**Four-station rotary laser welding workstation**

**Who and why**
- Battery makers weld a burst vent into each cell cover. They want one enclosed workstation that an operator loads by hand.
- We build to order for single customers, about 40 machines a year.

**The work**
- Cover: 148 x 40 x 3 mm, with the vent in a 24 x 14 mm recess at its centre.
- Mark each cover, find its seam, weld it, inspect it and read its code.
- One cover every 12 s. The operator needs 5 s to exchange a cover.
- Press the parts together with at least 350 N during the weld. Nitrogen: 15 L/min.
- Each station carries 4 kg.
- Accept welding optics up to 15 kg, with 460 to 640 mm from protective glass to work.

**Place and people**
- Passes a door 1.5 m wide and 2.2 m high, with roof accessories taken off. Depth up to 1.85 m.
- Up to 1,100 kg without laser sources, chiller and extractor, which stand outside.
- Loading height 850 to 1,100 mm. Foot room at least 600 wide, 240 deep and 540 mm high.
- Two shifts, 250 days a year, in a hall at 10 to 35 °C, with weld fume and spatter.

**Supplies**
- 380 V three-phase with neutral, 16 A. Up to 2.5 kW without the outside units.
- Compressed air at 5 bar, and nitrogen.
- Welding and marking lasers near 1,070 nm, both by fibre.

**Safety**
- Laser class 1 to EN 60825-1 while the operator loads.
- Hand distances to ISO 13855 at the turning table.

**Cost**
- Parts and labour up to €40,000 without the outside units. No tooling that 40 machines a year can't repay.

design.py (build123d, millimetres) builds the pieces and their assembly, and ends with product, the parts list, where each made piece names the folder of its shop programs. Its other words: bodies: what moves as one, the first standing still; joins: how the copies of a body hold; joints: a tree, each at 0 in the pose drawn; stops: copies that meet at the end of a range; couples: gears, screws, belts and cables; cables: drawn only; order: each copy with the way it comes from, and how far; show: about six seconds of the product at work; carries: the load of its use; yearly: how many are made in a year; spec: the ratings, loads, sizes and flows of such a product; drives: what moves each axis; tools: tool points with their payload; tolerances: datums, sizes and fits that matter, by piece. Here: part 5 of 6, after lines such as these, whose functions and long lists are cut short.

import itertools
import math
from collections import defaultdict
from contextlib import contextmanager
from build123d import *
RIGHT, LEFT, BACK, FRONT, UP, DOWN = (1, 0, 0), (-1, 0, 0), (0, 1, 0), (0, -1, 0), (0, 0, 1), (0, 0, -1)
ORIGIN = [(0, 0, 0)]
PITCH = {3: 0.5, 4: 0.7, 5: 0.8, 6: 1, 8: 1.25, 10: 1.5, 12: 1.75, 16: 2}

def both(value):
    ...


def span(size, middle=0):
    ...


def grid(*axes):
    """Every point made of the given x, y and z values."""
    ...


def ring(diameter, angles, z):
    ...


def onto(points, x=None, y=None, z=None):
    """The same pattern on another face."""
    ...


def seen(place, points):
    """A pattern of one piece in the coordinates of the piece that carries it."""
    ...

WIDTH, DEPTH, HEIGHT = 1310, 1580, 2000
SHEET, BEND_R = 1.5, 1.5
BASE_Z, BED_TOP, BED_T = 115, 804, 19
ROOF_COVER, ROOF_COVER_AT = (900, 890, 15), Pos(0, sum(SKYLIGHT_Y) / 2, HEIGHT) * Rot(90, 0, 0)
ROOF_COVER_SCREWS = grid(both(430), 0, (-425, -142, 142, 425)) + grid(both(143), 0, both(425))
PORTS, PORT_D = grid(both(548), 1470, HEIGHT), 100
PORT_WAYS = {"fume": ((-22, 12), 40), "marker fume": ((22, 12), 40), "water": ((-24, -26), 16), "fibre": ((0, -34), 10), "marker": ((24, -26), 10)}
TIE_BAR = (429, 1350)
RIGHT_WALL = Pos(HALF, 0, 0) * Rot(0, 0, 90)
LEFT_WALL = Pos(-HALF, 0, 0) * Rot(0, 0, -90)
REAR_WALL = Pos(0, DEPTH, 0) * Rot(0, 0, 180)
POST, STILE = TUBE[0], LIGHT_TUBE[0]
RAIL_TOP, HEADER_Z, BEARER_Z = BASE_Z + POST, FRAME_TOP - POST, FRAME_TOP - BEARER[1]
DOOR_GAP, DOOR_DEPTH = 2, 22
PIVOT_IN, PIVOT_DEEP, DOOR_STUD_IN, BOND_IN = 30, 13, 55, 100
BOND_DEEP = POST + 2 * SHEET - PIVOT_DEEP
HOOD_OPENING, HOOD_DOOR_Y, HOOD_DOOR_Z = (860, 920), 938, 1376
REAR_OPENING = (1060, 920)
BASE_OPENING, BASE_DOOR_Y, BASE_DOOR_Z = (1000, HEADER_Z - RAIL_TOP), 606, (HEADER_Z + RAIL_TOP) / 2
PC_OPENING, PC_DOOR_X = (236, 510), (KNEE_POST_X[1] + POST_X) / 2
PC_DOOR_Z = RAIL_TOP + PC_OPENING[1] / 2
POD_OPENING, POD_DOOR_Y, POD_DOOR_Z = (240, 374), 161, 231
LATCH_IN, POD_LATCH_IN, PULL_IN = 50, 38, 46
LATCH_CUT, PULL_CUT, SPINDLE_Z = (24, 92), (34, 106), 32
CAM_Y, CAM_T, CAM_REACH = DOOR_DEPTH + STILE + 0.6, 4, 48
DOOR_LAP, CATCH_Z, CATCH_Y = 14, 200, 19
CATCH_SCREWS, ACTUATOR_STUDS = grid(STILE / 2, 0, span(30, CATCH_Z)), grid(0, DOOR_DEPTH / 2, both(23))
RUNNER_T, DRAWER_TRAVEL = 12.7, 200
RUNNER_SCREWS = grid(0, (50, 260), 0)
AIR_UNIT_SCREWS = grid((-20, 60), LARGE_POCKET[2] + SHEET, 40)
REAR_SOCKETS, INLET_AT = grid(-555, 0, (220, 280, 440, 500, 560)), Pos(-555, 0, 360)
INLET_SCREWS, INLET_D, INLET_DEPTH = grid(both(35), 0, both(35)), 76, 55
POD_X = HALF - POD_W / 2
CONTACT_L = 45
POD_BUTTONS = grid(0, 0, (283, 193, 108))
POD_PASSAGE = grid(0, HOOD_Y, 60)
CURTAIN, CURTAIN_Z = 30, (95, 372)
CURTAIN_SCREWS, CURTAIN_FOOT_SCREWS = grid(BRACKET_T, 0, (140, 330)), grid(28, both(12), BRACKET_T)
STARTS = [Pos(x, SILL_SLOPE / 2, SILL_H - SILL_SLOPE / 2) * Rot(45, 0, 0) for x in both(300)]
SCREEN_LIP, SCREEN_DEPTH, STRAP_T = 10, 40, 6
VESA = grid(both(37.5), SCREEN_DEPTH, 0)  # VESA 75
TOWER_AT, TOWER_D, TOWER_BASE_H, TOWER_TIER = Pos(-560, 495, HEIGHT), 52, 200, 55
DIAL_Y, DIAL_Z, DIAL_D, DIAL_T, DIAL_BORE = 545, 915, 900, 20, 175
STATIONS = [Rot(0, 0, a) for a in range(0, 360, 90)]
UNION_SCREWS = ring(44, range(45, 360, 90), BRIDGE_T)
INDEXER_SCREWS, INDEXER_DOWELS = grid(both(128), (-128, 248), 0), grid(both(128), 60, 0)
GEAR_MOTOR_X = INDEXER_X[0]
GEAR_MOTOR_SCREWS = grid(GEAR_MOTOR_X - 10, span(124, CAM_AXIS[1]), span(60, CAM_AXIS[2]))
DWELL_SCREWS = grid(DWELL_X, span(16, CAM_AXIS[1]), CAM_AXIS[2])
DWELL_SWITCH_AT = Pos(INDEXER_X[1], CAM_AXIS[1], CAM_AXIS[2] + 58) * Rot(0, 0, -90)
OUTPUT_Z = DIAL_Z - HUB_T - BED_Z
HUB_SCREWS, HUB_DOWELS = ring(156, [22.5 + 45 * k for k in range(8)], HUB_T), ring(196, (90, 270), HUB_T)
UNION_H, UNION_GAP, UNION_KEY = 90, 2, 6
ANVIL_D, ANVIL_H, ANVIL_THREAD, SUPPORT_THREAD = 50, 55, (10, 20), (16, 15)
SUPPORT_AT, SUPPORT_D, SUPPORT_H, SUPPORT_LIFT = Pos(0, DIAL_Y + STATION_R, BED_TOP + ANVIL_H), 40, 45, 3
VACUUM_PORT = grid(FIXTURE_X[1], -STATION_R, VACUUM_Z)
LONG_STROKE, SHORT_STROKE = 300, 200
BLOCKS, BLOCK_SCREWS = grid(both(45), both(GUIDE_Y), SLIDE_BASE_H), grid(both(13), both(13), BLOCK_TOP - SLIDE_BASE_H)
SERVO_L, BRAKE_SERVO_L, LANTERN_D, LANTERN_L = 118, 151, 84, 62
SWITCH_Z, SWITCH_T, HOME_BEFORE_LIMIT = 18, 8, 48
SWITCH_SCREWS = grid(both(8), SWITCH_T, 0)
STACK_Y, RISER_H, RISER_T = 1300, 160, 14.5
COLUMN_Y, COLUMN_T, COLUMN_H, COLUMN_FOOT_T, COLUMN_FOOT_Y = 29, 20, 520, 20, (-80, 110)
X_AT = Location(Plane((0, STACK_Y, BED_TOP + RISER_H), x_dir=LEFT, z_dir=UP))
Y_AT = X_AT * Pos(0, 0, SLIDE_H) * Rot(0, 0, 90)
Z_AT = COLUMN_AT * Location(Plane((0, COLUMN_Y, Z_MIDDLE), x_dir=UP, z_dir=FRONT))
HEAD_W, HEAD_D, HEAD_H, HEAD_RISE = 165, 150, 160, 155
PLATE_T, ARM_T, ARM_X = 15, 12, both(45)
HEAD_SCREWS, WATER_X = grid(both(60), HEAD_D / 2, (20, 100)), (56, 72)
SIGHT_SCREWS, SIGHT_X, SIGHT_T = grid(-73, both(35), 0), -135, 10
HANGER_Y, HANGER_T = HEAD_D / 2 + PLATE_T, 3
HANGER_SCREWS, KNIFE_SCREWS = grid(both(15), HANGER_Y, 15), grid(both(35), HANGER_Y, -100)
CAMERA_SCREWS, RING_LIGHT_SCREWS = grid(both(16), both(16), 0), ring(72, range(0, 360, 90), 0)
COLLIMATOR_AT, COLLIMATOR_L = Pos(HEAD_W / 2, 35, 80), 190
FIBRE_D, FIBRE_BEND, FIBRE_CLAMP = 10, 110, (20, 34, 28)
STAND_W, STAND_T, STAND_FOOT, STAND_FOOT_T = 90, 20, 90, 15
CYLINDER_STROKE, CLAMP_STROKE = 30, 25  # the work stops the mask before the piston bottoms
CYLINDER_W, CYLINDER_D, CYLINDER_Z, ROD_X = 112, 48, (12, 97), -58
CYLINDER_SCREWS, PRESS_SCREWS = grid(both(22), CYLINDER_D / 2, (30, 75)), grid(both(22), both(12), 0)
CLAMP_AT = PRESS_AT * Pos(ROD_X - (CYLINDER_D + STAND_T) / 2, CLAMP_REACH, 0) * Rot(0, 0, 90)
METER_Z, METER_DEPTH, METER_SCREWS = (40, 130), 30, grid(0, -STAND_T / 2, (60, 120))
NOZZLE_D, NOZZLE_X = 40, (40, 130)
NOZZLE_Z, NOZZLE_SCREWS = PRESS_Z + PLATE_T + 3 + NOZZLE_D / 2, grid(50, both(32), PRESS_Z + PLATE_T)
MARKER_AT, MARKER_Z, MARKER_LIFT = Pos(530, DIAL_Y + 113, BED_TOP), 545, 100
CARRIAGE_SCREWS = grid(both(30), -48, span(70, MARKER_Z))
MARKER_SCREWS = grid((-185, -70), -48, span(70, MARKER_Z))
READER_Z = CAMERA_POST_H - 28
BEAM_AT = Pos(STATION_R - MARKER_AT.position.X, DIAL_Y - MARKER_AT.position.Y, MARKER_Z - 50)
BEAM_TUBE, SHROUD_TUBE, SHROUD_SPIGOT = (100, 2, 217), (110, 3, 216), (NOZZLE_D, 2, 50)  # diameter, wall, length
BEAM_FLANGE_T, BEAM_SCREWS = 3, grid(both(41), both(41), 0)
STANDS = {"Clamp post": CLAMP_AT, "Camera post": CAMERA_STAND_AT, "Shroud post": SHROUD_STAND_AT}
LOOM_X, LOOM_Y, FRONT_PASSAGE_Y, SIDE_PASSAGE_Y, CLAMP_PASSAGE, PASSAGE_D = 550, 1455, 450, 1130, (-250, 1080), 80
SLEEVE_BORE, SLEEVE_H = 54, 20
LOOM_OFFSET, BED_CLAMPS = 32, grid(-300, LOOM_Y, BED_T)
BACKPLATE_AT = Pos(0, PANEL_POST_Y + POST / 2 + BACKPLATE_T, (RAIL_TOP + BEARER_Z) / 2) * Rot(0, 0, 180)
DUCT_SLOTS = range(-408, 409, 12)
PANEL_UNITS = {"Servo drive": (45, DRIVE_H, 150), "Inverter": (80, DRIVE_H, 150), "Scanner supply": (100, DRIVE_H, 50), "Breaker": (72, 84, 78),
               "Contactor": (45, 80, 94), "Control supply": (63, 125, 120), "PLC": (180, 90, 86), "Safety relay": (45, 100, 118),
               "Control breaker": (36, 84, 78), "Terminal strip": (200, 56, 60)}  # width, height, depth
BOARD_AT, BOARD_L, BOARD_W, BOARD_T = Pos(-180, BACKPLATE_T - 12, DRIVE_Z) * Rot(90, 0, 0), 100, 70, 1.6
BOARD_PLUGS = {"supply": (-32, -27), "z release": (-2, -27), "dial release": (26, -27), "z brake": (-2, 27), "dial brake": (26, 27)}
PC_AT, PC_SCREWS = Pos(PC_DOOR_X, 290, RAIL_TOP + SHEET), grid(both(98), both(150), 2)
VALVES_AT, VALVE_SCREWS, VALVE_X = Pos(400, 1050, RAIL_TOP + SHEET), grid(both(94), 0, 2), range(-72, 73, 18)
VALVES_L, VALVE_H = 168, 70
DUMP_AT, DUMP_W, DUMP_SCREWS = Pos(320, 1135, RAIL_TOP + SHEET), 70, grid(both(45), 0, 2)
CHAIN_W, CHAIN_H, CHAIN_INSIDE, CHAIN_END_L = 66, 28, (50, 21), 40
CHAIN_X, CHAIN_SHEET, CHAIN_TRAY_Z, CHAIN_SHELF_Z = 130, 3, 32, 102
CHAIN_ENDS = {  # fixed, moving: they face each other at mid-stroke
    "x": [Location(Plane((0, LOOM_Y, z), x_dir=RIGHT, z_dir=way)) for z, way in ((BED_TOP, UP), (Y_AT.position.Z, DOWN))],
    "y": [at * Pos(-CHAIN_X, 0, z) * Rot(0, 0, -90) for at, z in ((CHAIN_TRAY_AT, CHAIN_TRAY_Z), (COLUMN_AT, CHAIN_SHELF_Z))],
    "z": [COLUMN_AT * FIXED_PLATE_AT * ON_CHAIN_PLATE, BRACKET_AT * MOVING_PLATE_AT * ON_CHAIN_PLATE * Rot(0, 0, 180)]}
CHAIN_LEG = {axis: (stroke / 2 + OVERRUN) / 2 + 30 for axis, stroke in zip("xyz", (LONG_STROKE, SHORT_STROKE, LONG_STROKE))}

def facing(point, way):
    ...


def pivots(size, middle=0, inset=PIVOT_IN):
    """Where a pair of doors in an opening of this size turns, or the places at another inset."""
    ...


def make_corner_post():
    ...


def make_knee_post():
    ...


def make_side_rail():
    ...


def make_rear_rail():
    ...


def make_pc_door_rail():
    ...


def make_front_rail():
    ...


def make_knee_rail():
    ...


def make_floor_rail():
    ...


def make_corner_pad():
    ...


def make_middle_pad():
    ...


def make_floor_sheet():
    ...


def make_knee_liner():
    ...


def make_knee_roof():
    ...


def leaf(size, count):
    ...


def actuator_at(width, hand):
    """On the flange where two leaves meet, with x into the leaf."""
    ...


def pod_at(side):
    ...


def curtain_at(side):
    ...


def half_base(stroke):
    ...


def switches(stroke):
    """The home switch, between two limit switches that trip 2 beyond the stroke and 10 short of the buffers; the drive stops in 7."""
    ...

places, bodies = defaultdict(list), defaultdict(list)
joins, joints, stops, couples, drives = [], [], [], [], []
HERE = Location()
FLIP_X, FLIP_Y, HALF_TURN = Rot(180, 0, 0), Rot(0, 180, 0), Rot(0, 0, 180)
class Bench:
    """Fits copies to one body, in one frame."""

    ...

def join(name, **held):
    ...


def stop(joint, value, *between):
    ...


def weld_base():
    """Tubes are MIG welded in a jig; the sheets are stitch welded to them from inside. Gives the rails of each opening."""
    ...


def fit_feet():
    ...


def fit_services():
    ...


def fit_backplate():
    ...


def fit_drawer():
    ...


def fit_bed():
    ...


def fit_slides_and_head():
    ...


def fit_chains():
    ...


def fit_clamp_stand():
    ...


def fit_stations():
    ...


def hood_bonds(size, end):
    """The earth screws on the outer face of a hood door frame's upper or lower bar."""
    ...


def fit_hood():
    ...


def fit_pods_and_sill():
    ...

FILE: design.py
def hang_door(name, opening_at, size, count, hand, piece, grip_in, strike_copy, sheet, way_in):
    """Hangs one door on two shoulder screws. It opens until its face meets the edge of the wall sheet."""
    width, height = leaf(size, count)
    frame = Bench(opening_at * Pos(hand * (count - 1) * (width + DOOR_GAP) / 2, 0, 0))
    pivot, grip = hand * (width / 2 - PIVOT_IN), Pos(hand * (grip_in - width / 2), 0, 0)
    swing = round(2 * math.degrees(math.atan2(PIVOT_IN + DOOR_GAP, PIVOT_DEEP)) - 0.05, 1)
    locked = name.replace("pull", "latch")
    after = {f"{locked} latch": 90, **({} if hand > 0 else {locked: 90})}
    leaf_bench = frame.joint(name, "hinge", (pivot, PIVOT_DEEP, 0), (0, 0, hand), range=[0, swing], after=after)
    below = -frame.way(UP)[2]
    frame.put("Thrust washer", facing((pivot, PIVOT_DEEP, below * height / 2), (0, 0, below)), FRONT, 30)
    with frame.group(name, FRONT, 80):
        panel = leaf_bench.put(piece)
        if size != POD_OPENING:
            stud = grid(hand * (width / 2 - DOOR_STUD_IN), PIVOT_DEEP, height / 2)
            leaf_bench.many("Door stud", stud, DOWN, 15, press=panel)
            leaf_bench.many("Earth nut", onto(stud, z=height / 2 - SHEET), DOWN, 15)
        if count == 2:
            edge = leaf_bench.at(actuator_at(width, hand))
            edge.many("Door stud", ACTUATOR_STUDS, RIGHT, 15, press=panel)
            edge.put("Door actuator", HERE, RIGHT, 15)
            edge.many("Nut M4", onto(ACTUATOR_STUDS, x=SHEET + 3), RIGHT, 15)
        if piece == "PC door":
            leaf_bench.put("PC window", HERE, BACK, 30, glue=panel)  # on acrylic transfer tape
        if hand > 0:
            lever = leaf_bench.at(grip).joint(f"{name} latch", "hinge", (0, 20, SPINDLE_Z), FRONT, range=[0, 90])
            case, spindle = leaf_bench.copy("Latch case", grip), lever.copy("Latch lever")
            joints[-1]["holds_by"] = [case, spindle]
            frame.step([case, spindle], FRONT, 70)
            join(case, snap=panel)
        else:
            leaf_bench.put("Flush pull", grip, FRONT, 30, snap=panel)
    inside = frame.via((None, 53, None), *way_in)  # the lower flange lies between two washers; the upper one floats on its shoulder
    inside.many("Thrust washer", grid(pivot, PIVOT_DEEP, below * (height / 2 - SHEET)), (0, 0, -below), 15)
    for end in both(1):
        inside.many("Pivot screw", grid(pivot, PIVOT_DEEP, -end * size[1] / 2), (0, 0, end), 20)
    if hand > 0:
        lever.via(*way_in).put("Latch cam", Pos(0, CAM_Y, SPINDLE_Z), BACK, 10)
        lever.via(*way_in).many("Flange screw", grid(0, CAM_Y + CAM_T, SPINDLE_Z), BACK, 18)
    stop(name, 0, panel, strike_copy)
    stop(name, swing, panel, sheet)


def fit_catches(opening_at):
    post = Bench(opening_at * Pos(0, DOOR_DEPTH + STILE / 2, CATCH_Z))
    for turn in (FLIP_Y, HERE):
        post.at(turn).put("Door catch", HERE, RIGHT, 20)
        post.at(turn).screws("M3x20", grid(STILE / 2, 0, both(15)), RIGHT, 15)


def base_bonds(size, count, end=1):
    """The earth screws on the upper or lower rail of a base opening."""
    return grid(pivots(size, inset=BOND_IN)[-count:], BOND_DEEP, end * size[1] / 2)


def set_rivet_nuts(opening_at, size, count, rails):
    frame = Bench(opening_at).via((None, -40, None))
    for end, rail in zip(both(1), rails):
        points = grid(pivots(size)[-count:], PIVOT_DEEP, end * size[1] / 2) + (base_bonds(size, count) if end > 0 else [])
        frame.many("Rivet nut", points, (0, 0, -end), 15, crimp=rail)
    frame.many("Flange screw", base_bonds(size, count), DOWN, 20)


def fit_earth(bench, point, way, holder):
    bench.many("Toothed washer", [point], way, 20)
    bench.put("Earth lug", facing(point, way) * Pos(0, 0, 0.7), way, 20)
    bench.many(holder, [Vector(point) + Vector(way) * 1.7], way, 20)


def fit_base_doors(rails):
    from_above = [(None, None, 200), (None, 100, None), (None, None, 500)]
    for k, (side, at) in enumerate(BASE_DOORS.items(), 1):
        fit_catches(at)
        set_rivet_nuts(at, BASE_OPENING, 2, rails[side])
        for hand, grip, grip_in in DOOR_PAIR:
            hang_door(f"{side} base {grip} door", at, BASE_OPENING, 2, hand, f"Base {grip} door", grip_in, f"Base strike-{k}", f"{side.title()} skin-1", from_above)
    set_rivet_nuts(PC_DOOR_AT, PC_OPENING, 1, rails["pc"])
    hang_door("pc door", PC_DOOR_AT, PC_OPENING, 1, 1, "PC door", LATCH_IN, "PC door strike-1", "Front skin-1", from_above)


def fit_hood_doors():
    by_roof = [(None, None, HEIGHT - 40 - HOOD_DOOR_Z), (0, 350, None), (None, None, 750)]
    for k, (side, (at, size, kind)) in enumerate(HOOD_DOORS.items(), 1):
        fit_catches(at)
        for hand, grip, grip_in in DOOR_PAIR:
            hang_door(f"{side} hood {grip} door", at, size, 2, hand, f"{kind} {grip} door", grip_in, f"Hood strike-{k}", f"Hood {side}-1", by_roof)


def fit_roof_cover():  # last, as the upper doors are hung through the roof
    cover = Bench(ROOF_COVER_AT)
    cover.put("Roof cover", HERE, BACK)
    cover.screws("M5x8", ROOF_COVER_SCREWS, BACK, SHEET)


CARRIER = {"x": "frame", "y": "x", "z": "y"}
DOOR_PAIR = [(-1, "pull", PULL_IN), (1, "latch", LATCH_IN)]
BASE_DOORS = {"left": LEFT_WALL * Pos(-BASE_DOOR_Y, 0, BASE_DOOR_Z), "right": RIGHT_WALL * Pos(BASE_DOOR_Y, 0, BASE_DOOR_Z),
              "rear": REAR_WALL * Pos(0, 0, BASE_DOOR_Z)}
PC_DOOR_AT = Pos(PC_DOOR_X, 0, PC_DOOR_Z)
HOOD_DOORS = {"left": (LEFT_WALL * Pos(-HOOD_DOOR_Y, 0, HOOD_DOOR_Z), HOOD_OPENING, "Hood"),
              "right": (RIGHT_WALL * Pos(HOOD_DOOR_Y, 0, HOOD_DOOR_Z), HOOD_OPENING, "Hood"),
              "rear": (REAR_WALL * Pos(0, 0, HOOD_DOOR_Z), REAR_OPENING, "Rear")}
POD_DOORS = {"left": LEFT_WALL * Pos(-POD_DOOR_Y, 0, BED_TOP + POD_DOOR_Z), "right": RIGHT_WALL * Pos(POD_DOOR_Y, 0, BED_TOP + POD_DOOR_Z) * FLIP_Y}
RAIL_UNITS = [("Breaker", -369), ("Control breaker", -312), ("Contactor", -268), ("Contactor", -218), ("Control supply", -150), ("Safety relay", -80),
              ("PLC", 45), ("Terminal strip", 270)]

with Bench().group("base"):
    opening_rails = weld_base()
fit_feet()
fit_backplate()
fit_services()
fit_drawer()
fit_base_doors(opening_rails)
fit_bed()
fit_clamp_stand()
fit_slides_and_head()
fit_chains()
fit_stations()
fit_hood()
fit_pods_and_sill()
fit_hood_doors()
fit_roof_cover()


def copies(piece, shape):
    return [place * shape for place in places[piece]]


# ======== Cables and hoses

cables = []
POWER, MOTOR, CONTROL, DATA, EARTH, AIR, FIBRE = (f"{colour} rubber" for colour in ("black", "#e07018", "#707478", "#6a4a9a", "#a8c020", "#2878d0", "#e0c020"))
NEUTRAL = "#80b8e8 rubber"  # light blue, IEC 60204-1
FLOOR_Z, TERMINAL_Y, DUCT_Z = RAIL_TOP + 21, BACKPLATE_AT.position.Y + 20, BACKPLATE_AT.position.Z
OVER_PANEL_Z, ON_BED_Z, OVER_SLEEVE_Z = BEARER_Z - 12, BED_TOP + LOOM_OFFSET, BED_TOP + SLEEVE_H + 46


def to(x=None, y=None, z=None):
    return (x, y, z)


def lay(diameter, finish, *way, radius=None):
    """A cable by its corners, which are rounded. A body's name moves on to that body, by a free loop."""
    corners = [c for c in way if not isinstance(c, str)]
    here, runs, through = [next(v for v in values if v is not None) for values in zip(*corners)], [("frame", [])], []
    for item in way:
        if isinstance(item, str):
            runs.append((item, []))
        else:
            here, = onto([here], *item)
            runs[-1][1].append(Vector(here))
    for body, points in runs[not runs[0][1]:]:
        points = [point for point, _ in itertools.groupby(points)]
        legs = [b - a for a, b in zip(points, points[1:])]
        room = [leg.length * (0.95 if k in (0, len(legs) - 1) else 0.49) for k, leg in enumerate(legs)]
        ways = [leg.normalized() for leg in legs]
        marks = [(points[0], ways[0])]
        for k, corner in enumerate(points[1:-1]):
            reach = min((radius or 5 * diameter) * math.tan(math.radians(ways[k].get_angle(ways[k + 1])) / 2), room[k], room[k + 1])
            marks += [(corner - ways[k] * reach, ways[k]), (corner + ways[k + 1] * reach, ways[k + 1])] * (reach > 0.01)
        through += [[body, Bench().point(*p), Bench().way(w)] for p, w in [*marks, (points[-1], ways[-1])]]
    cables.append({"d": diameter, "finish": finish, "through": through})


class Loom:
    """Cables tied together along named stretches. Each call gives the next place in the bundle."""

    def __init__(self, wide=2, layers=range(-2, 3), **stretches):
        spots = [p for p in grid(range(-wide, wide + 1), range(-wide, wide + 1), layers) if sum(p) == 0]
        self.stretches, self.spots = stretches, itertools.cycle(sorted(spots, key=lambda p: math.hypot(*p)))

    def __call__(self, first, last=None):
        names, spot = list(self.stretches), next(self.spots)
        items = [item for name in names[names.index(first):names.index(last or first) + 1] for item in self.stretches[name]]
        return [item if isinstance(item, str) else tuple(v if v is None else v + 7 * s for v, s in zip(item, spot)) for item in items]


class Terminals:
    """Hands out the terminals along the top and the bottom of a device on the backplate."""

    def __init__(self, piece, number=1):
        x, _, self.z = places[piece][number - 1].position
        width, self.height, _ = PANEL_UNITS[piece]
        row = [slot for slot in DUCT_SLOTS if abs(slot - x) < width / 2 - 2]
        self.x, self.upper, self.lower = x, itertools.cycle(row), itertools.cycle(row)

    def top(self, y=None):
        return (next(self.upper), y, self.z + self.height / 2)

    def bottom(self, y=None):
        return (next(self.lower), y, self.z - self.height / 2)

    def to_duct(self, y=None):
        return self.top(y) if self.z < DUCT_Z else self.bottom(y)


def on_copy(piece, number, *points):
    return seen(places[piece][number - 1], points)


def chain_run(axis, side=0):
    """The way through an energy chain, from its fixed end round the bend to its moving end."""
    fixed, moving = [seen(end, grid((CHAIN_END_L / 2, CHAIN_END_L / 2 + CHAIN_LEG[axis]), side * turn, CHAIN_H / 2))
                     for end, turn in zip(CHAIN_ENDS[axis], (1, 1 if axis == "y" else -1))]
    return [*fixed, axis, *reversed(moving)]


breaker, control_breaker, supply, relay, plc, strip, inverter, scanner_supply = map(Terminals, (
    "Breaker", "Control breaker", "Control supply", "Safety relay", "PLC", "Terminal strip", "Inverter", "Scanner supply"))
contactors, servo_drives = [Terminals("Contactor", k) for k in (1, 2)], [Terminals("Servo drive", k) for k in (1, 2, 3)]
pc_sockets = iter(seen(PC_AT, grid((-70, -50, -30), 200, (120, 180, 240, 300))))
valve_ports = iter(onto(seen(VALVES_AT, grid(VALVE_X[::-1], 0, VALVE_H))))

IN_HOOD = {"wall": [to(z=OVER_SLEEVE_Z), to(y=TIE_BAR[0] - 29)], "front": [to(z=TIE_BAR[1])]}
left = Loom(panel=[to(y=TERMINAL_Y, z=FLOOR_Z)], floor=[to(x=-LOOM_X)], rise=[to(y=FRONT_PASSAGE_Y)], **IN_HOOD)
right = Loom(panel=[to(y=TERMINAL_Y, z=FLOOR_Z)], floor=[to(x=LOOM_X)], behind_pc=[to(y=550)], rise=[to(z=700), to(y=FRONT_PASSAGE_Y)], **IN_HOOD)
clamp_loom = Loom(rise=[to(y=CLAMP_PASSAGE[1], z=690), to(x=CLAMP_PASSAGE[0]), to(z=OVER_SLEEVE_Z)], post=[to(x=CLAMP_AT.position.X - 24), to(z=1015)])
# High-flex cables follow the slides in three energy chains, which they fill to a third at most. No cable ties are drawn
TO_SLIDES = {"floor": [to(x=-LOOM_X)], "rise": [to(y=LOOM_Y)]}
x_motor_loom = Loom(1, both(2), **TO_SLIDES)
slides = Loom(3, (-1, 0, 1), **TO_SLIDES,
              bed=[to(z=OVER_SLEEVE_Z), to(x=-450), to(x=-380, z=ON_BED_Z), to(x=-220), to(x=-120, z=BED_TOP + CHAIN_H / 2)],
              x=chain_run("x")[1:-1],
              beside_y=[to(x=-CHAIN_X), to(z=chain_run("y")[0][2])],
              y=[*chain_run("y")[1:-1], to(y=STACK_Y + COLUMN_Y + COLUMN_T + CHAIN_SHEET + LOOM_OFFSET)],
              z=[to(z=1700), to(*chain_run("z")[0][:2]), *chain_run("z")[1:-1], to(z=1715)])


def from_pc(last):
    """From the next socket on the PC's back into the right loom."""
    (x, _, _), (_, y, _), *rest = right("floor", last)
    return [next(pc_sockets), to(y=y), to(x=x), *rest]


def wire_panel():
    isolator_in, isolator_out = on_copy("Isolator switch", 1, (-35, 0, -53.5), (35, 0, -53.5))
    interlock, network, marker_interlock, *lasers = seen(REAR_WALL, onto(REAR_SOCKETS, y=14))
    mains, earth_pin = on_copy("Mains inlet", 1, (-5, INLET_DEPTH, 5), (5, INLET_DEPTH, -13))
    before_lug, lug = on_copy("Earth lug", 1, (0, 50, 3), (0, 20, 3))
    lay(14, POWER, mains, to(y=isolator_in[1]), isolator_in)
    lay(4, EARTH, earth_pin, to(y=1490), to(x=before_lug[0]), to(y=1340), to(z=before_lug[2]), before_lug, lug)
    lay(10, POWER, isolator_out, to(z=550), to(x=450), to(y=1300), to(z=225), to(x=breaker.x), to(z=breaker.bottom()[2]))
    lay(6, POWER, contactors[0].bottom(1310), to(z=245), to(x=contactors[1].x - 15), to(z=contactors[1].bottom()[2]))
    duct = Loom(lane=[to(y=TERMINAL_Y + 8, z=DUCT_Z)])  # the single cores between two devices are drawn as one cable
    for finish, source, users in ((POWER, breaker, [contactors[0], control_breaker]), (POWER, control_breaker, [supply, scanner_supply]),
                                  (POWER, contactors[1], [*servo_drives, inverter]),
                                  (CONTROL, strip, [supply, plc, relay, *servo_drives]), (CONTROL, relay, [*contactors, plc, *servo_drives, inverter]),
                                  (DATA, plc, [*servo_drives, inverter]), (NEUTRAL, breaker, servo_drives)):
        for user in users:
            (_, y, _), = duct("lane")
            x, _, z = user.to_duct()
            lay(5, finish, source.to_duct(y), to(z=DUCT_Z), to(x=x), to(z=z))
    plug = dict(zip(BOARD_PLUGS, on_copy("Brake board", 1, *[(x + 2.5, y, BOARD_T + 12) for x, y in BOARD_PLUGS.values()])))
    for source, name in ((strip, "supply"), (servo_drives[2], "z release"), (relay, "dial release")):
        lay(4, CONTROL, source.to_duct(1297), to(z=DUCT_Z), to(x=min(DUCT_SLOTS, key=lambda x: abs(x - plug[name][0]))), to(z=plug[name][2]), plug[name])
    motor_in, brake_in = on_copy("Gear motor", 1, (-240, 305, -255), (-210, 305, -255))
    lay(10, MOTOR, inverter.top(1340), to(z=OVER_PANEL_Z), to(y=905), to(x=motor_in[0]), to(z=motor_in[2]), motor_in)
    lay(5, CONTROL, plug["dial brake"], to(y=1310), to(z=OVER_PANEL_Z), to(y=890), to(x=brake_in[0]), to(z=brake_in[2]), brake_in)
    dwell, = on_copy("Proximity switch", 1, (-13, SWITCH_T / 2, 0))
    lay(2.5, CONTROL, plc.bottom(1305), to(z=RAIL_TOP + 4), to(y=900), to(x=dwell[0]), to(z=dwell[2]), dwell)
    for finish, source in ((POWER, control_breaker), (DATA, plc)):
        x, y, z = next(pc_sockets)
        lay(6, finish, source.bottom(), *right("panel", "behind_pc"), to(x=x), to(z=z), to(y=y))
    for finish, source, socket in ((CONTROL, relay, interlock), (DATA, plc, network), (CONTROL, relay, marker_interlock)):
        lay(6, finish, source.bottom(1310), to(z=RAIL_TOP + 8), to(y=1510), to(x=300), to(x=480, z=socket[2]), to(x=socket[0]), socket)
    for k, socket in enumerate(lasers):
        lay(7, DATA, next(pc_sockets), to(y=600), to(x=490 + 10 * k, z=570), to(y=1470), to(x=socket[0], z=socket[2]), socket)
    dump, = on_copy("Dump valve", 1, (0, 25, 30))
    lay(5, CONTROL, relay.bottom(1315), to(z=RAIL_TOP + 12), to(x=dump[0]), to(y=1230), to(y=1195, z=dump[2]), dump)
    valves, = on_copy("Valve manifold", 1, (0, 40, 15))
    lay(7, CONTROL, plc.bottom(1310), to(z=valves[2]), to(x=valves[0]), valves)
    for end in on_copy("Filter fan", 1, (-50, 58, -50)) + on_copy("Gauge case", 1, (0, 28, 8)):
        lay(5, CONTROL, strip.bottom(), *right("panel"), to(x=500), to(z=end[2]), to(x=550, y=end[1]), end)
    return plug["z brake"]

def wire_slides(brake_plug):
    def from_drive(number, z, last, loom=slides):
        (x, _, _), (_, y, _), *rest = loom("floor", last)
        return [*on_copy("Servo drive", number, (0, -160, z)), to(y=y), to(x=x), *rest]

    def across_floor(start, *way):
        return [start, *way, *slides("floor", "z")]

    supply_in, signal_in = on_copy("Scan head", 1, *grid((-75, -65), 68, HEAD_H + 11))
    camera_in, camera_supply_in = on_copy("Camera", 1, *grid(both(8), 21, 40))
    knife_in, = on_copy("Air knife", 1, (-52, HANGER_Y, -100))
    under_indexer = [to(y=600), to(z=FLOOR_Z + 25), to(y=960)]
    for finish, way, end in ((POWER, across_floor(scanner_supply.top(1290), to(z=710)), supply_in), (DATA, across_floor(next(pc_sockets), *under_indexer), signal_in),
                             (DATA, across_floor(next(pc_sockets), *under_indexer[:2], to(y=950)), camera_in),
                             (CONTROL, across_floor(strip.bottom(1297), to(z=FLOOR_Z + 25)), camera_supply_in)):
        lay(6, finish, *way, to(x=end[0]), to(y=945, z=end[2] - 110), to(z=end[2]), end)
    lay(6, AIR, *across_floor(next(valve_ports), to(z=280), to(y=1170), to(z=FLOOR_Z + 25)), to(x=-85), to(y=1040), to(knife_in[0], 970, knife_in[2]), knife_in)
    under_y = [to(x=-75), to(y=STACK_Y + 102)]
    for diameter, finish, plug_z, back in ((7, MOTOR, -50, 82), (6, DATA, 20, 14)):
        x_in, y_in = [on_copy("Servo case", k, (76, 0, SERVO_L - back))[0] for k in (1, 2)]
        z_in, = on_copy("Brake servo case", 1, (76, 0, BRAKE_SERVO_L - back))
        lay(diameter, finish, *from_drive(1, plug_z, "rise", x_motor_loom), to(z=x_in[2]), to(x=x_in[0]), x_in)
        lay(diameter, finish, *from_drive(2, plug_z, "x"), *under_y, to(x=110), to(y_in[0] + 40, 1250, y_in[2]), to(y=y_in[1]), y_in)
        lay(diameter, finish, *from_drive(3, plug_z, "y"), to(z=1760), to(y=z_in[1] + 40, z=z_in[2]), to(x=z_in[0]), z_in)
    brake_in, = on_copy("Brake servo case", 1, (66, 8, BRAKE_SERVO_L - 82))
    lay(4, CONTROL, brake_plug, to(y=1300), to(z=700), *slides("floor", "y"), to(z=1780), to(y=brake_in[1], z=brake_in[2]), brake_in)
    for k in range(3):
        def lead(at, stroke, end):
            x, y, _ = switches(stroke)[k].position
            return seen(at, [(u, y + 1.5 + 2.5 * k, z) for u, z in ((end * (half_base(stroke) + 10), 2), (x, 2), (x, SWITCH_Z - 6))])

        x_lead, y_lead, z_lead = lead(X_AT, LONG_STROKE, 1), lead(Y_AT, SHORT_STROKE, -1), lead(Z_AT, LONG_STROKE, 1)
        plug_z = 8 * k - 25
        lay(2.5, CONTROL, *on_copy("Servo drive", 1, (0, -160, plug_z), (0, -175, plug_z)), to(x=-505), to(y=1200), to(4 * k - LOOM_X, SIDE_PASSAGE_Y),
            to(z=OVER_SLEEVE_Z), to(x=x_lead[0][0]), to(y=x_lead[0][1]), *x_lead)
        lay(2.5, CONTROL, *from_drive(2, plug_z, "x"), to(x=-50), to(y=y_lead[0][1]), to(x=y_lead[0][0]), *y_lead)
        lay(2.5, CONTROL, *from_drive(3, plug_z, "y"), to(z=z_lead[0][2]), *z_lead)
    # A chain's links are drawn as two round bands, and its legs keep the length that they have at mid-stroke
    for axis, side in itertools.product(CHAIN_ENDS, span(CHAIN_W - 22)):
        lay(22, "black plastic", CARRIER[axis], *chain_run(axis, side))


def wire_hood():
    for side, loom in zip(both(1), (left, right)):
        pod = Loom(grommet=[to(z=BED_TOP + POD_PASSAGE[0][2]), to(x=side * POD_X, y=370), to(y=120)])
        for _, _, z in seen(pod_at(side), POD_BUTTONS):
            is_stop = side > 0 and z == BED_TOP + POD_BUTTONS[0][2]
            lay(4, CONTROL, (relay if is_stop else strip).bottom(), *loom("panel", "rise"), *pod("grommet"), to(z=z), to(y=SHEET + CONTACT_L))
        (x, y, z), = seen(curtain_at(side), grid(-CURTAIN / 2, 0, CURTAIN_Z[0] - 12))
        lay(4, CONTROL, relay.bottom(), *loom("panel", "rise"), *pod("grommet"), to(x=x), to(y=y), to(z=z))
        behind, block_in = seen(Pos(0, 0, BED_TOP) * STARTS[side > 0], grid(0, 0, (-120, -SHEET - 3 - CONTACT_L)))
        lay(4, CONTROL, relay.bottom(), *loom("panel", "rise"), to(z=OVER_SLEEVE_Z), to(x=side * 480), to(x=behind[0], z=behind[2]), behind, block_in)
    # Each door contact's lead runs down beside its strike.
    contact = lambda at: seen(at, grid(-22, 40, 177))[0]
    for side, start, passage in (("left", left("panel", "floor"), left("panel", "rise")), ("right", right("panel", "floor"), right("panel", "rise"))):
        low, high = contact(BASE_DOORS[side]), contact(HOOD_DOORS[side][0])
        lay(3, CONTROL, strip.bottom(), *start, to(y=low[1]), to(x=low[0]), low)
        lay(3, CONTROL, strip.bottom(), *passage, to(z=OVER_SLEEVE_Z), to(x=high[0]), to(z=BED_TOP + 10), to(y=high[1]), high)
    low, high = contact(BASE_DOORS["rear"]), contact(HOOD_DOORS["rear"][0])
    lay(3, CONTROL, relay.bottom(1325), to(z=RAIL_TOP + 4), to(x=low[0]), to(y=low[1]), low)
    lay(3, CONTROL, relay.bottom(1330), to(z=RAIL_TOP + 4), to(x=14 - LOOM_X), to(y=LOOM_Y + 18), to(z=OVER_SLEEVE_Z - 20), to(y=high[1]), to(x=high[0]), high)
    for at in (*BASE_DOORS.values(), *[door[0] for door in HOOD_DOORS.values()]):
        lay(3, CONTROL, *seen(at, [(-22, 47, 200), (-22, 64, 200), (22, 64, 200), (22, 47, 200)]))
    x, y, z = TOWER_AT.position
    lay(6, CONTROL, strip.bottom(), *left("panel", "wall"), to(z=z - 200), to(x, y, z - 80), to(z=z))

    def along_front(diameter, finish, way, end):
        lay(diameter, finish, *way, to(x=end[0]), to(z=end[2]), end)

    for piece, way, z in (("Monitor", from_pc("front"), -120), ("Camera screen", from_pc("front"), -55), ("Touch panel", [plc.bottom(), *right("panel", "front")], -50)):
        loom, x = right if piece == "Monitor" else left, 80 if piece == "Camera screen" else -60
        signal_in, supply_in = on_copy(piece, 1, (x, SCREEN_DEPTH, z), (x - 20, SCREEN_DEPTH, z))
        along_front(6, DATA, way, signal_in)
        along_front(5, CONTROL, [strip.bottom(), *loom("panel", "front")], supply_in)
    along_front(4, CONTROL, [strip.bottom(), *right("panel", "front")], *on_copy("Work lamp", 1, (240, 26, 8)))
    along_front(3, CONTROL, [strip.bottom(), *right("panel", "front")], *on_copy("Gauge case", 7, (8, 28, 8)))
    for k, port in enumerate(on_copy("Valve manifold", 1, *grid(VALVE_X[:6], -40, 15)), 2):
        along_front(4, AIR, [port, to(y=990 - 5 * k), *left("floor", "front")], *on_copy("Gauge case", k, (0, 28, -8)))
    for k in range(2, 7):
        lay(3, CONTROL, *on_copy("Gauge case", k, (8, 28, 8), (8, 45, 8)), *on_copy("Gauge case", k + 1, (-8, 45, 8), (-8, 28, 8)))
    for (x, y, z), finish, way in zip(on_copy("Camera", 2, *grid(0, both(8), 55)), (DATA, CONTROL), (from_pc("front"), [strip.bottom(), *left("panel", "front")])):
        lay(6, finish, *way, to(x=x), to(z=z + 45), to(y=y), to(z=z))
    for number, body in ((1, "z"), (2, "frame")):
        lay(5, CONTROL, body, *on_copy("Camera", number, (-21, 0, 30), (-68, 0, 30), (-68, 0, -SIGHT_T - 10), (-45, 0, -SIGHT_T - 10)))
    for (x, y, z), finish, way in zip(on_copy("Code reader", 1, *grid(-23, -22, (READER_Z - 15, READER_Z - 30))), (DATA, CONTROL),
                                      (from_pc("front"), [strip.bottom(), *left("panel", "front")])):
        along_front(6, finish, way, (x, y, z))
    for (x, y, z), finish, way in zip(on_copy("Marker head", 1, *grid((-200, -185), -113, MARKER_Z + 50)), (DATA, CONTROL),
                                      (from_pc("wall"), [scanner_supply.top(1300), to(z=700), to(x=440), *right("panel", "wall")])):
        lay(6, finish, *way, to(z=1490), "marker lift", to(x, y), to(z=z))


def bond_covers():
    """Frame, bed and hood each have a wire to the earth terminals, and each door except the pods' has one to its frame."""
    before, lug = on_copy("Earth lug", 2, (0, 150, 3), (0, 20, 3))
    lay(4, EARTH, strip.bottom(1298), to(z=lug[2] + 1), to(y=1400), to(x=before[0]), before, lug)
    before, lug = on_copy("Earth lug", 3, (0, 60, 3), (0, 20, 3))
    lay(4, EARTH, strip.bottom(1298), to(z=RAIL_TOP + 4), to(y=before[1]), to(x=before[0]), before, lug)
    (x, y, z), = seen(HOOD_DOORS["rear"][0], hood_bonds(REAR_OPENING, -1)[1:])
    lay(4, EARTH, strip.bottom(1298), to(z=RAIL_TOP + 4), to(y=LOOM_Y - 7), to(x=-LOOM_X - 22), to(z=z - 35), to(y=y), to(x=x), to(z=z - 2))
    # The ring terminals and toothed washers of the door wires are not drawn
    starts = [seen(at, [(x, y, z - 3), (x, y, z - 25)]) for at, size, count in (*[(at, BASE_OPENING, 2) for at in BASE_DOORS.values()], (PC_DOOR_AT, PC_OPENING, 1))
              for x, y, z in base_bonds(size, count)]
    starts += [seen(at, [(x, y + 3, z + 2), (x, 45, z + 2), (x, 45, z - 33)]) for at, size, _ in HOOD_DOORS.values() for x, y, z in hood_bonds(size, 1)]
    for k, start in enumerate(starts, 1):
        door_body = next(body for body, names in bodies.items() if f"Earth nut-{k}" in names)
        lay(3, EARTH, *start, door_body, *on_copy("Earth nut", k, (0, 0, 140 - SHEET), (0, 0, 8 - SHEET)))


def lay_hoses():
    air_in, air_out, gas_in, gas_out = on_copy("Air unit", 1, *grid((12, -15, 60, 36), 0, 0))
    for k, (x, y, z) in enumerate((air_in, gas_in), 1):
        lay(10, AIR, *on_copy("Bulkhead fitting", k, (0, 0, -14)), to(x=522), to(y=y, z=z), to(x=x))
    dump_in, dump_out = on_copy("Dump valve", 1, *grid(DUMP_W / 2, 0, (100, 60)))
    valves_air, valves_gas = on_copy("Valve manifold", 1, *grid(VALVES_L / 2, (20, -20), 15))
    lay(10, AIR, air_out, to(x=515), to(y=dump_in[1], z=dump_in[2]), dump_in)
    lay(10, AIR, dump_out, to(x=525), to(y=valves_air[1], z=valves_air[2]), valves_air)
    lay(10, AIR, gas_out, to(x=526), to(y=1100), to(y=valves_gas[1], z=valves_gas[2]), valves_gas)
    gauge_in, = on_copy("Gauge case", 1, (0, 28, -8))
    lay(4, AIR, *on_copy("Air unit", 1, (-2, 0, 6)), to(x=555), to(z=gauge_in[2]), to(y=gauge_in[1]), gauge_in)

    def to_clamp(last):
        x, _, z = next(valve_ports)
        return [to(x=x, z=z), *clamp_loom("rise", last)]

    def from_plc(last):
        return [plc.bottom(1310), to(z=RAIL_TOP + 4), to(y=1200), *clamp_loom("rise", last)]

    rod_port, head_port, reeds = on_copy("Clamp cylinder", 1, *grid((-18, 18, 0), 10, CYLINDER_Z[1]))
    for diameter, finish, way, (x, y, z) in ((6, AIR, to_clamp("post"), rod_port), (6, AIR, to_clamp("post"), head_port), (4, CONTROL, from_plc("post"), reeds)):
        lay(diameter, finish, *way, to(y=y), to(z=z + 35), to(x=x), to(z=z))
    mask_in, = on_copy("Tube fitting", 3, (0, 0, 18))
    middle = -(STAND_T + METER_DEPTH) / 2
    meter_in, meter_out = on_copy("Flow meter", 1, (13, middle, METER_Z[0] + 8), (0, middle, METER_Z[1]))
    lay(6, AIR, *to_clamp("rise"), to(x=-180), to(y=1145, z=meter_in[2]), to(x=meter_in[0]), meter_in)
    lay(6, AIR, meter_out, to(z=mask_in[2] - CLAMP_STROKE / 2), to(x=40), to(y=1030), "clamp", to(mask_in[0], 930, mask_in[2]), mask_in)
    support_port, support_switch = on_copy("Support body", 1, *grid(-SUPPORT_D / 2, 0, (8, 22)))
    home, = on_copy("Proximity switch", 2, (-13, SWITCH_T / 2, 0))
    for diameter, finish, way, (x, y, z) in ((6, AIR, to_clamp("rise"), support_port), (2.5, CONTROL, from_plc("rise"), support_switch), (2.5, CONTROL, from_plc("rise"), home)):
        lay(diameter, finish, *way, to(y=y, z=z), to(x=x))
    for x, y, z in on_copy("Union body", 1, *ring(22, range(0, 360, 90), -UNION_H - 12)):  # vacuum, up the indexer's centre post
        lay(6, AIR, next(valve_ports), to(z=520 + x), to(y=y), to(x=x), to(z=z))
    for station in STATIONS[1:3]:
        (x, y, z), = VACUUM_PORT
        way = [(0, -30, -14), (0, -70, -14), (0, -92, z), (0, -165, z), (x + 45, -165, z), (x + 45, y, z), (x + 18, y, z)]
        lay(6, AIR, "dial", *seen(Pos(0, DIAL_Y, DIAL_Z + DIAL_T) * station, way))

    # Fume hoses, fibres and cooling water end at the right roof port, which grips them: lasers, chiller and extractor stand outside.
    port = {name: Vector(PORTS[1]) + Vector(*at, 2) for name, (at, _) in PORT_WAYS.items()}
    nozzle, = on_copy("Fume nozzle", 1, (NOZZLE_X[1], 0, NOZZLE_Z))
    lay(NOZZLE_D, CONTROL, tuple(port["fume"]), to(z=nozzle[2] - CLAMP_STROKE / 2), to(y=1100), "clamp", to(nozzle[0] + 130, *nozzle[1:]), nozzle)
    spigot, ahead = map(Vector, on_copy("Shroud spigot", 1, *grid(0, 0, (SHROUD_SPIGOT[2], SHROUD_SPIGOT[2] + 1))))
    corner = spigot + (ahead - spigot) * ((port["marker fume"].X - spigot.X) / (ahead.X - spigot.X))
    lay(NOZZLE_D, CONTROL, tuple(port["marker fume"]), to(z=spigot.Z), tuple(corner), tuple(spigot))
    (x, y, z), = on_copy("Collimator", 1, (0, 0, COLLIMATOR_L))
    lay(FIBRE_D, FIBRE, tuple(port["fibre"]), to(z=1540), "z", to(x + FIBRE_BEND + 30, y, z - 150), to(z=z), to(x=x), radius=FIBRE_BEND)
    (x, y, z), = on_copy("Marker head", 1, (35, -113, MARKER_Z + 50))
    lay(FIBRE_D, FIBRE, tuple(port["marker"]), to(z=1870), to(y=1250), "marker lift", to(x, y, z + 100), to(z=z), radius=FIBRE_BEND)
    for side, (x, y, z) in zip(both(4), on_copy("Scan head", 1, *grid(WATER_X, 105, HEAD_H + 9))):
        lay(8, "#d8e4ec rubber", tuple(port["water"] + Vector(side, 0, 0)), to(z=1660), "z", to(x + 90, y + 35, z - 170), to(z=z - 125), to(x=x, z=z - 65), to(z=z), to(y=y))


wire_slides(wire_panel())
wire_hood()
lay_hoses()
bond_covers()


# ======== Pieces

WHITE, ANODISED, BLACK_ANODISED = "#ececec paint", "aluminium", "#202020 anodised"
S235, DC01, AL6061, V2A = "mild steel S235", "steel DC01", "aluminium 6061-T6", "stainless steel 304"


def made(material, finish, *names):
    return {name: {"folder": name.lower().replace(" ", "_"), "material": material, "finish": finish} for name in names}


def thread(points, way, size, length, pitch=None, male=False):
    return [{"male": male, "d": size, "pitch": pitch or PITCH[size], "from": list(p), "to": list(Vector(p) + Vector(way) * length)} for p in points]


def bought(unit, *parts):
    """The pieces of one bought unit, each as (name, finish, grams) or with its threads as a fourth."""
    return {name: {"bought": unit, "finish": finish, "grams": grams, **({"threads": more[0]} if more else {})} for name, finish, grams, *more in parts}


BUTTON_NECK, BUTTON_NUT = thread(ORIGIN, DOWN, 22, 18, 1, True), thread(ORIGIN, DOWN, 22, 20, 1)
SCREEN_THREADS = thread(VESA, FRONT, 4, 10)

# A diamond pin forgives only 0.02 of pitch, so these pairs are aligned, screwed together and reamed through both pieces.
REAMED_TOGETHER = {"Bed": ("Riser foot", "Stand foot"), "Stand foot": tuple(STANDS), "Dial": ("Dial hub", "Fixture"),
                   "Long slide base": ("Riser top", "Column plate", "End plate", "Bearing plate"), "Short slide base": ("End plate", "Bearing plate"),
                   "Saddle": ("Nut block", "Short slide base", "Column foot", "Bracket back"), "Column plate": ("Column foot",),
                   "Bracket arm": ("Bracket back", "Head plate")}

pieces = {
    **made(S235, WHITE, "Corner post", "Knee post", "Side post", "Panel post", "Side rail", "Rear rail", "PC door rail", "Bed pad", "Base stile",
           "Front rail", "Knee rail", "Floor rail", "Bed bearer", "Base strike", "PC door strike", "Corner pad", "Middle pad", "Hood door rail",
           "Rear door rail", "Hood stile", "Hood strike", "Pod door rail", "Pod strike", "Tie bar", "Mast doubler", "Mast tube", "Riser foot", "Riser leg", "Riser top"),
    **made(DC01, WHITE, "Floor sheet", "Front skin", "Right skin", "Left skin", "Rear skin", "Knee liner", "Knee roof", "Gauge pocket", "Isolator pocket",
           "Air pocket", "Drawer guide", "Drawer tray", "Drawer front", "Base latch door", "Base pull door", "Hood latch door", "Hood pull door",
           "Rear latch door", "Rear pull door", "Pod door", "PC door", "Hood front", "Hood right", "Hood left", "Hood rear", "Roof", "Roof cover", "Window strip", "Side strip",
           "Pod wrap", "Right outer cheek", "Right inner cheek", "Left outer cheek", "Left inner cheek", "Arch floor", "Arch cheek", "Weld shield"),
    **made(DC01, "zinc steel", "Dwell cam", "Switch flag", "Home bracket", "Chain tray", "Chain shelf", "Chain plate", "Fibre arm"),
    **made(S235, "zinc steel", "Sill rail", "Clamp post", "Long strap", "Short strap", "Curtain bracket"),
    **made(S235, "#a4a4a2 paint", "Bed"),
    **made("galvanised steel DX51D", "zinc steel", "Backplate"),
    **made(V2A, "stainless steel", "Sill", "Latch cam", "Long slide cover", "Short slide cover", "Knife hanger", "Fume nozzle", "Nozzle tab",
           "Button plate", "Button cover", "Belt guard"),
    **made(AL6061, ANODISED, "Dial", "Dial hub", "Union bridge", "Fixture", "Sill post", "Long slide base", "Short slide base", "Saddle", "Nut block",
           "Motor lantern", "Column foot", "Column plate", "Column rib", "Bracket back", "Bracket arm", "Head plate", "Sight plate", "Stand foot",
           "Camera post", "Camera arm", "Pressure plate", "Marker plate", "Bearing cap", "Motor plate", "Shroud post", "Sill backer"),
    **made(AL6061, "#202020 paint", "Beam flange", "Beam tube", "Shroud skirt", "Shroud tube", "Shroud spigot"),
    **made(AL6061, BLACK_ANODISED, "End plate", "Bearing plate", "Mast socket"),
    **made(AL6061, WHITE, "Mast collar"),
    **made("steel C45", "blackened steel", "Anvil"),
    **made("copper", "copper", "Weld mask"),
    **made("acrylic", "#a88400 clear", "Amber window"),  # from sheet of WINDOW_GRADE only
    **made("acrylic", "#262626 plastic", "PC window"),
    **made("FR4", "green plastic", "Brake board"),

    **{name: {"bought": f"{standard} {name.split()[-1]}", "finish": finish} for name in places
       for kind, standard, finish in (("Cap screw", "ISO4762", "zinc steel"), ("Button screw", "ISO7380", "stainless steel"),
                                      ("Hex screw", "ISO4017", "zinc steel"), ("Dowel", "ISO2338", "steel")) if name.startswith(kind)},
    **bought("hardened and ground diamond dowel pin 6 x 20, shank p6", ("Diamond pin 6x20", "steel", 4)),
    **bought("hardened and ground diamond dowel pin 8 x 24, shank p6", ("Diamond pin 8x24", "steel", 8)),
    **bought("hardened and ground slotted locating bush with head, 15 x 20, for a pin of 8, shank p6", ("Slotted bush", "steel", 19)),
    **bought("flanged button screw M6 x 16, ribbed under the head", ("Flange screw", "zinc steel", 5, thread(ORIGIN, DOWN, 6, 16, male=True))),
    **bought("knurled steel rivet nut M6, flush", ("Rivet nut", "zinc steel", 3, thread(grid(0, 0, -4), DOWN, 6, 8))),
    **bought("nut M4 with captive toothed lock washer", ("Earth nut", "zinc steel", 1, thread(ORIGIN, UP, 4, 4))),
    "Set screw": {"bought": "ISO4026 M6x12"},
    "Tapping screw": {"bought": "TAPPING 4.2x9.5"},
    "Nut M4": {"bought": "ISO4032 M4"},
    "Foot nut": {"bought": "ISO4035 M16"},
    "Clinch nut": {"bought": "CLINCH M5"},
    "Nut M5": {"bought": "ISO4032 M5"},
    "Washer M5": {"bought": "ISO7089 M5"},
    "Nut M6": {"bought": "ISO4032 M6"},
    "Thin nut M5": {"bought": "ISO4035 M5"},
    "Window stud": {"bought": "STUD M4x16"},
    "Door stud": {"bought": "STUD M4x8"},
    "Earth stud": {"bought": "STUD M6x16"},
    "Standoff": {"bought": "STANDOFF M3x12"},
    "End bearing inner": {"bought": "BEARING 6000"},
    "End bearing outer": {"bought": "BEARING 6000"},
    **bought("low-head shoulder screw M6, shoulder 8 x 6, with locking patch", ("Pivot screw", "steel", 7, thread(ORIGIN, DOWN, 6, 10, male=True))),
    **bought("nylon thrust washer 8.4 x 16 x 2", ("Thrust washer", "white plastic", 0.3)),
    **bought("levelling foot M16 x 100, pad 92, 1500 kg", ("Levelling foot", "#c8c8c8 paint", 650, thread(grid(0, 0, 43), UP, 16, 92, male=True)), ("Foot sole", "#555555 rubber", 90)),
    **bought("low heavy-duty swivel caster 72 with brake, 400 kg", ("Caster fork", "zinc steel", 650), ("Caster wheel", "#333333 plastic", 150)),
    **bought("flush quarter-turn latch with detent and key lock, snap-in", ("Latch case", "#a9abb8 paint", 120), ("Latch lever", "#b9bbc8 paint", 70, thread(grid(0, CAM_Y + CAM_T - 0.3, SPINDLE_Z), FRONT, 6, 18))),
    **bought("recessed pull 120 x 42, snap-in", ("Flush pull", "#b4b4b4 plastic", 30)),
    **bought("magnetic door catch 40 N with coded safety contact 24 V", ("Door catch", "dark grey plastic", 45)),
    **bought("coded actuator with armature plate, for the magnetic door catch", ("Door actuator", "dark grey plastic", 25)),
    **bought("ball bearing drawer slide 300, with stops and hold-in detent", ("Runner channel", "zinc steel", 220, thread(RUNNER_SCREWS, RIGHT, 4, 4.6)),
             ("Runner bar", "zinc steel", 130, thread(onto(RUNNER_SCREWS, x=RUNNER_T), LEFT, 4, 8))),
    **bought("wireless keyboard", ("Keyboard", "black plastic", 550)),
    **bought("filter fan 24 V 6 W, snap-in", ("Filter fan", "#c4c4c4 plastic", 520)),
    **bought("blind grommet 100, EPDM", ("Port plug", "#303030 rubber", 60)),
    **bought("split cable entry 100 with strain relief, EPDM", ("Port grommet", "#303030 rubber", 50)),
    **bought("sealing cable sleeve 80 with foam liner and tie, IP54, EPDM", ("Bed grommet", "black rubber", 80)),
    **bought("open grommet 40, EPDM", ("Pod grommet", "black rubber", 5)),
    **bought("recessed mains inlet plug IEC 60309, 380 V and 220 V, 16 A, five poles", ("Mains inlet", "#c02828 plastic", 170)),
    **bought("bulkhead signal socket M23, nine poles", ("Interlock socket", "nickel", 50, thread(ORIGIN, DOWN, 25, 14, 1.5, True))),
    **bought("shielded bulkhead signal socket M23, nineteen poles", ("Laser socket", "nickel", 55, thread(ORIGIN, DOWN, 25, 14, 1.5, True))),
    **bought("bulkhead network socket RJ45", ("Network socket", "black plastic", 20, thread(ORIGIN, DOWN, 25, 14, 1.5, True))),
    **bought("lock nut M25 x 1.5", ("Socket nut", "nickel", 10, thread(ORIGIN, UP, 25, 6, 1.5))),
    **bought("push button head 22 mm", ("Button bezel", "#b8b8bc paint", 30, BUTTON_NECK), ("Green cap", "#10d020 plastic", 2), ("Yellow cap", "#e0c410 plastic", 2)),
    **bought("two-hand start button head 22 mm", ("Start bezel", "#b8b8bc paint", 45, BUTTON_NECK), ("Start cap", "#10d020 plastic", 2)),
    **bought("selector head 22 mm", ("Selector bezel", "#b8b8bc paint", 30, BUTTON_NECK), ("Selector knob", "black plastic", 6)),
    **bought("emergency stop head 40, twist release", ("Stop button", "#e02020 plastic", 45, BUTTON_NECK)),
    **bought("emergency stop guard 90", ("Stop guard", "#e8cc58 plastic", 50)),
    **bought("contact block 2 x 24 V 3 A with threaded collar", ("Contact block", "dark grey plastic", 35, BUTTON_NUT)),
    **bought("isolator handle, lockable", ("Isolator plate", "#e8cc58 plastic", 30, BUTTON_NECK), ("Isolator handle", "#c03030 plastic", 40)),
    **bought("load-break switch 4-pole 400 V 25 A, neutral makes first and breaks last", ("Isolator switch", "dark grey plastic", 250, BUTTON_NUT)),
    **bought("digital pressure switch 24 V, snap-in", ("Gauge case", "#c4c4c4 plastic", 40), ("Gauge display", "#10b0a8 plastic", 1)),
    **bought("panel monitor 19 inch 24 V 25 W", ("Monitor", "#262626 plastic", 4200, SCREEN_THREADS)),
    **bought("camera monitor 9 inch 24 V 8 W", ("Camera screen", "#262626 plastic", 900, SCREEN_THREADS)),
    **bought("touch panel 8 inch 24 V 10 W", ("Touch panel", "#262626 plastic", 750, SCREEN_THREADS)),
    **bought("safety light curtain type 4, 24 V", ("Curtain bar", "#d0a810 paint", 330, thread(onto(CURTAIN_SCREWS, x=0), LEFT, 5, 10)), ("Curtain cap", "dark grey plastic", 15)),
    **bought("signal tower 24 V 5 W with folding base", ("Tower base", "white plastic", 260), ("Tower ring", "white plastic", 6),
             ("Green lamp", "#1c7420 plastic", 40), ("Yellow lamp", "#d0cc18 plastic", 40), ("Red lamp", "#e81c1c plastic", 40)),
    **bought("LED machine lamp 24 V 8 W with magnet back", ("Work lamp", "white plastic", 320)),
    **bought("filter regulator unit for air and nitrogen, 10 bar", ("Air unit", "#8c90a8 paint", 700, thread(onto(AIR_UNIT_SCREWS, y=0), FRONT, 5, 12))),
    **bought("bulkhead push-in fitting 10 mm", ("Bulkhead fitting", "nickel", 90, thread(ORIGIN, DOWN, 20, 14, 1, True))),
    **bought("bulkhead nut M20 x 1", ("Bulkhead nut", "nickel", 12, thread(ORIGIN, UP, 20, 6, 1))),
    **bought("push-in fitting M5, 6 mm", ("Tube fitting", "nickel", 5, thread(ORIGIN, DOWN, 5, 4, male=True))),
    **bought("valve manifold 24 V, five valves and four vacuum ejectors with check valves", ("Valve manifold", "light grey plastic", 1450)),
    **bought("two-channel monitored safety dump valve 24 V 4 W with soft start and lockable shut-off", ("Dump valve", "#d0a810 paint", 1100)),
    **bought("nitrogen flow meter 2 to 25 L/min with needle valve", ("Flow meter", "clear", 110)),
    **bought("air-locked work support cylinder M16, stroke 6, holds 800 N at 5 bar, hardened cap, with position switch 24 V",
             ("Support body", "blackened steel", 320, thread(ORIGIN, DOWN, SUPPORT_THREAD[0], 12, male=True)), ("Support plunger", "steel", 90)),
    **bought("guided air cylinder 32 x 30 with ball bushes and two reed switches",
             ("Clamp cylinder", "aluminium", 1050, thread(CYLINDER_SCREWS, FRONT, 6, 15)), ("Clamp piston", "steel", 650, thread(PRESS_SCREWS, UP, 6, CYLINDER_Z[0]))),
    **bought("hose coupling 40 with a hose clip at each end", ("Hose cuff", "black plastic", 60)),
    **bought("rotary union with torque key, four passages, two of them plugged", ("Union body", "aluminium", 500),
             ("Union rotor", "steel", 500, thread(onto(UNION_SCREWS, z=0), DOWN, 5, 13))),
    **bought("globoidal cam indexer gearbox 140, four stops, 270 degrees",
             ("Indexer housing", "#c9c2a4 paint", 38000, thread(INDEXER_SCREWS, DOWN, 12, 18) + thread(onto(GEAR_MOTOR_SCREWS, x=GEAR_MOTOR_X), RIGHT, 8, 13)
              + thread(seen(DWELL_SWITCH_AT, onto(SWITCH_SCREWS, y=0)), LEFT, 3, 8)),
             ("Indexer turret", "steel", 17000, thread(onto(HUB_SCREWS, z=OUTPUT_Z), DOWN, 8, 18)), ("Indexer camshaft", "steel", 6000, thread(DWELL_SCREWS, LEFT, 5, 12)),
             ("Turret bearing", "steel", 1750), ("Turret seal", "black rubber", 100), ("Cam bearing", "steel", 230), ("Cam seal", "black rubber", 12)),
    **bought("worm gear motor 380 V 550 W 20:1 with 24 V brake", ("Gear motor", "#4a6a8a paint", 12500), ("Worm wheel", "bronze", 1200)),
    **bought("linear guide rail HGR15 x 480", ("Long rail", "steel", 700)),
    **bought("linear guide rail HGR15 x 380", ("Short rail", "steel", 550)),
    **bought("linear guide ball block HGH15CA", ("Guide block", "steel", 180, thread(BLOCK_SCREWS, DOWN, 4, 5))),
    **{name: piece for axis, kind, stroke in (("X", "1610", LONG_STROKE), ("Y", "1610", SHORT_STROKE), ("Z", "1605", LONG_STROKE)) for name, piece in bought(
        f"ball screw {kind}, stroke {stroke}", (f"{axis} ball nut", "steel", 200),
        (f"{axis} ball screw", "steel", 3 * half_base(stroke), thread(grid(0, 0, half_base(stroke) + 18), UP, 12, 14, 1, True))).items()},
    **bought("angular contact ball bearing 7001", ("Thrust bearing inner", "steel", 9), ("Thrust bearing outer", "steel", 12)),
    **bought("bearing lock nut M12 x 1 with locking screw", ("Lock nut", "blackened steel", 15, thread(ORIGIN, UP, 12, 10, 1))),
    **bought("clamp disc coupling 30 x 35, bores 10 and 14", ("Coupling", "aluminium", 55)),
    **bought("toothed pulley HTD 5M, 20 teeth, with clamp hub, bore 10", ("Screw pulley", "aluminium", 55)),
    **bought("toothed pulley HTD 5M, 20 teeth, with clamp hub, bore 14", ("Motor pulley", "aluminium", 50)),
    **bought("toothed belt HTD 375-5M-15", ("Toothed belt", "black rubber", 22)),
    **bought("servo motor 220 V 400 W 1.27 N m with absolute encoder", ("Servo case", "#d8dae6 paint", 1000), ("Servo rotor", "steel", 300)),
    **bought("servo motor 220 V 400 W 1.27 N m with absolute encoder and 24 V brake", ("Brake servo case", "#d8dae6 paint", 1450), ("Brake servo rotor", "steel", 300)),
    **bought("polyurethane buffer 20 x 8, 90 Shore A, 2500 N, M6", ("Bumper", "black rubber", 10, thread(ORIGIN, DOWN, 6, 10, male=True))),
    **bought("end bracket with strain relief of a closed energy chain 50 x 21, bend radius 75", ("Chain end", "black plastic", 220)),
    **bought("inductive proximity switch 24 V, range 4 mm", ("Proximity switch", "black plastic", 10)),
    **bought("scan head 20 mm with two galvanometer servo motors 15 V, water-cooled", ("Scan head", "#e2e4ee paint", 5200, thread(HEAD_SCREWS, FRONT, 6, 13) + thread(SIGHT_SCREWS, UP, 5, 13)
             + thread(ORIGIN, UP, 85, 15, 1) + thread(seen(COLLIMATOR_AT, ORIGIN), LEFT, 40, 15, 1)), ("Scan mirror", "chrome", 40)),
    **bought("F-theta lens f 460 with cover glass, M85 x 1", ("Scan lens", BLACK_ANODISED, 1500, thread(ORIGIN, UP, 85, 10, 1, True))),
    **bought("collimator f 125 with QBH socket", ("Collimator", "aluminium", 950, thread(ORIGIN, DOWN, 40, 12, 1, True))),
    **bought("split cable clamp 10 with rubber insert", ("Fibre clamp", "black plastic", 20)),
    **bought("air knife 120", ("Air knife", "aluminium", 130, thread(KNIFE_SCREWS, FRONT, 5, 12))),
    **bought("GigE camera 24 V 3 W with lens", ("Camera", BLACK_ANODISED, 190, thread(CAMERA_SCREWS, UP, 3, 8))),
    **bought("LED ring light 24 V 4 W", ("Ring light", BLACK_ANODISED, 140, thread(RING_LIGHT_SCREWS, DOWN, 4, 13))),
    **bought("lifting column with self-locking lead screw Tr16 x 4, brake and handwheel", ("Lift column", "aluminium", 4200),
             ("Lift carriage", "aluminium", 1200, thread(CARRIAGE_SCREWS, BACK, 6, 11)), ("Lift handwheel", "black plastic", 700)),
    **bought("fibre laser marking head 30 W, f 254",
             ("Marker head", "aluminium", 4500, thread(onto(MARKER_SCREWS, y=-48 - PLATE_T), FRONT, 6, 13) + thread(seen(BEAM_AT, BEAM_SCREWS), UP, 4, 11))),
    **bought("code reader 24 V 4 W", ("Code reader", "yellow plastic", 130)),
    "Cover plate": {"bought": "battery cover plate 148 x 40 with burst vent", "finish": "aluminium", "grams": 50, "prop": True},
    **bought("servo drive 220 V 400 W, 9 A peak, safe torque off, separate control supply", ("Servo drive", "dark grey plastic", 900)),
    **bought("inverter 380 V 750 W, safe torque off", ("Inverter", "dark grey plastic", 1300)),
    **bought("scanner power supply 2 x 15 V 5 A", ("Scanner supply", "aluminium", 800)),
    **bought("DIN rail 35 x 7.5", ("DIN rail", "zinc steel", 290)),
    **bought("circuit breaker 3-pole and neutral 400 V 16 A with rail clip", ("Breaker", "white plastic", 460)),
    **bought("circuit breaker 2-pole 220 V 6 A with rail clip", ("Control breaker", "white plastic", 230)),
    **bought("contactor 18 A, coil 24 V, with rail clip", ("Contactor", "light grey plastic", 480)),
    **bought("power supply 24 V 10 A with rail clip", ("Control supply", "aluminium", 1000)),
    **bought("configurable safety relay 24 V, ten two-channel inputs, eight safe outputs, with rail clip", ("Safety relay", "yellow plastic", 300)),
    **bought("PLC 24 V, 64 I/O, EtherCAT, with rail clip", ("PLC", "dark grey plastic", 800)),
    **bought("terminal strip, 36 ways, four with 2 A fuses and six for earth, with rail clip", ("Terminal strip", "grey plastic", 350)),
    **bought("slotted wiring duct 60 x 80", ("Wiring duct", "grey plastic", 380)),
    **bought("toothed lock washer DIN 6797 A 6.4", ("Toothed washer", "zinc steel", 0.3)),
    **bought("ring terminal M6 for the earth stud", ("Earth lug", "tin", 3)),
    **bought("hinged cable clamp 48 with M6 stud", ("Loom clamp", "black plastic", 18, thread(ORIGIN, DOWN, 6, 8, male=True))),
    **bought("industrial PC 220 V 250 W with two scanner cards", ("Industrial PC", "black paint", 8500)),
}

if __name__ == "__main__":
    assembly = Compound(children=[
        *copies("Floor rail", make_floor_rail()),  # Floor rail
        *copies("Side rail", make_side_rail()),  # Side rail
        *copies("Corner post", make_corner_post()),  # Corner post
        *copies("Rear rail", make_rear_rail()),  # Rear rail
        *copies("Knee rail", make_knee_rail()),  # Knee rail
        *copies("Knee post", make_knee_post()),  # Knee post

        *copies("Front rail", make_front_rail()),  # Front rail
        *copies("Corner pad", make_corner_pad()),  # Corner pad
        *copies("Middle pad", make_middle_pad()),  # Middle pad
        *copies("Floor sheet", make_floor_sheet()),  # Floor sheet
        *copies("PC door rail", make_pc_door_rail()),  # PC door rail
        *copies("Knee liner", make_knee_liner()),  # Knee liner
        *copies("Knee roof", make_knee_roof()),  # Knee roof
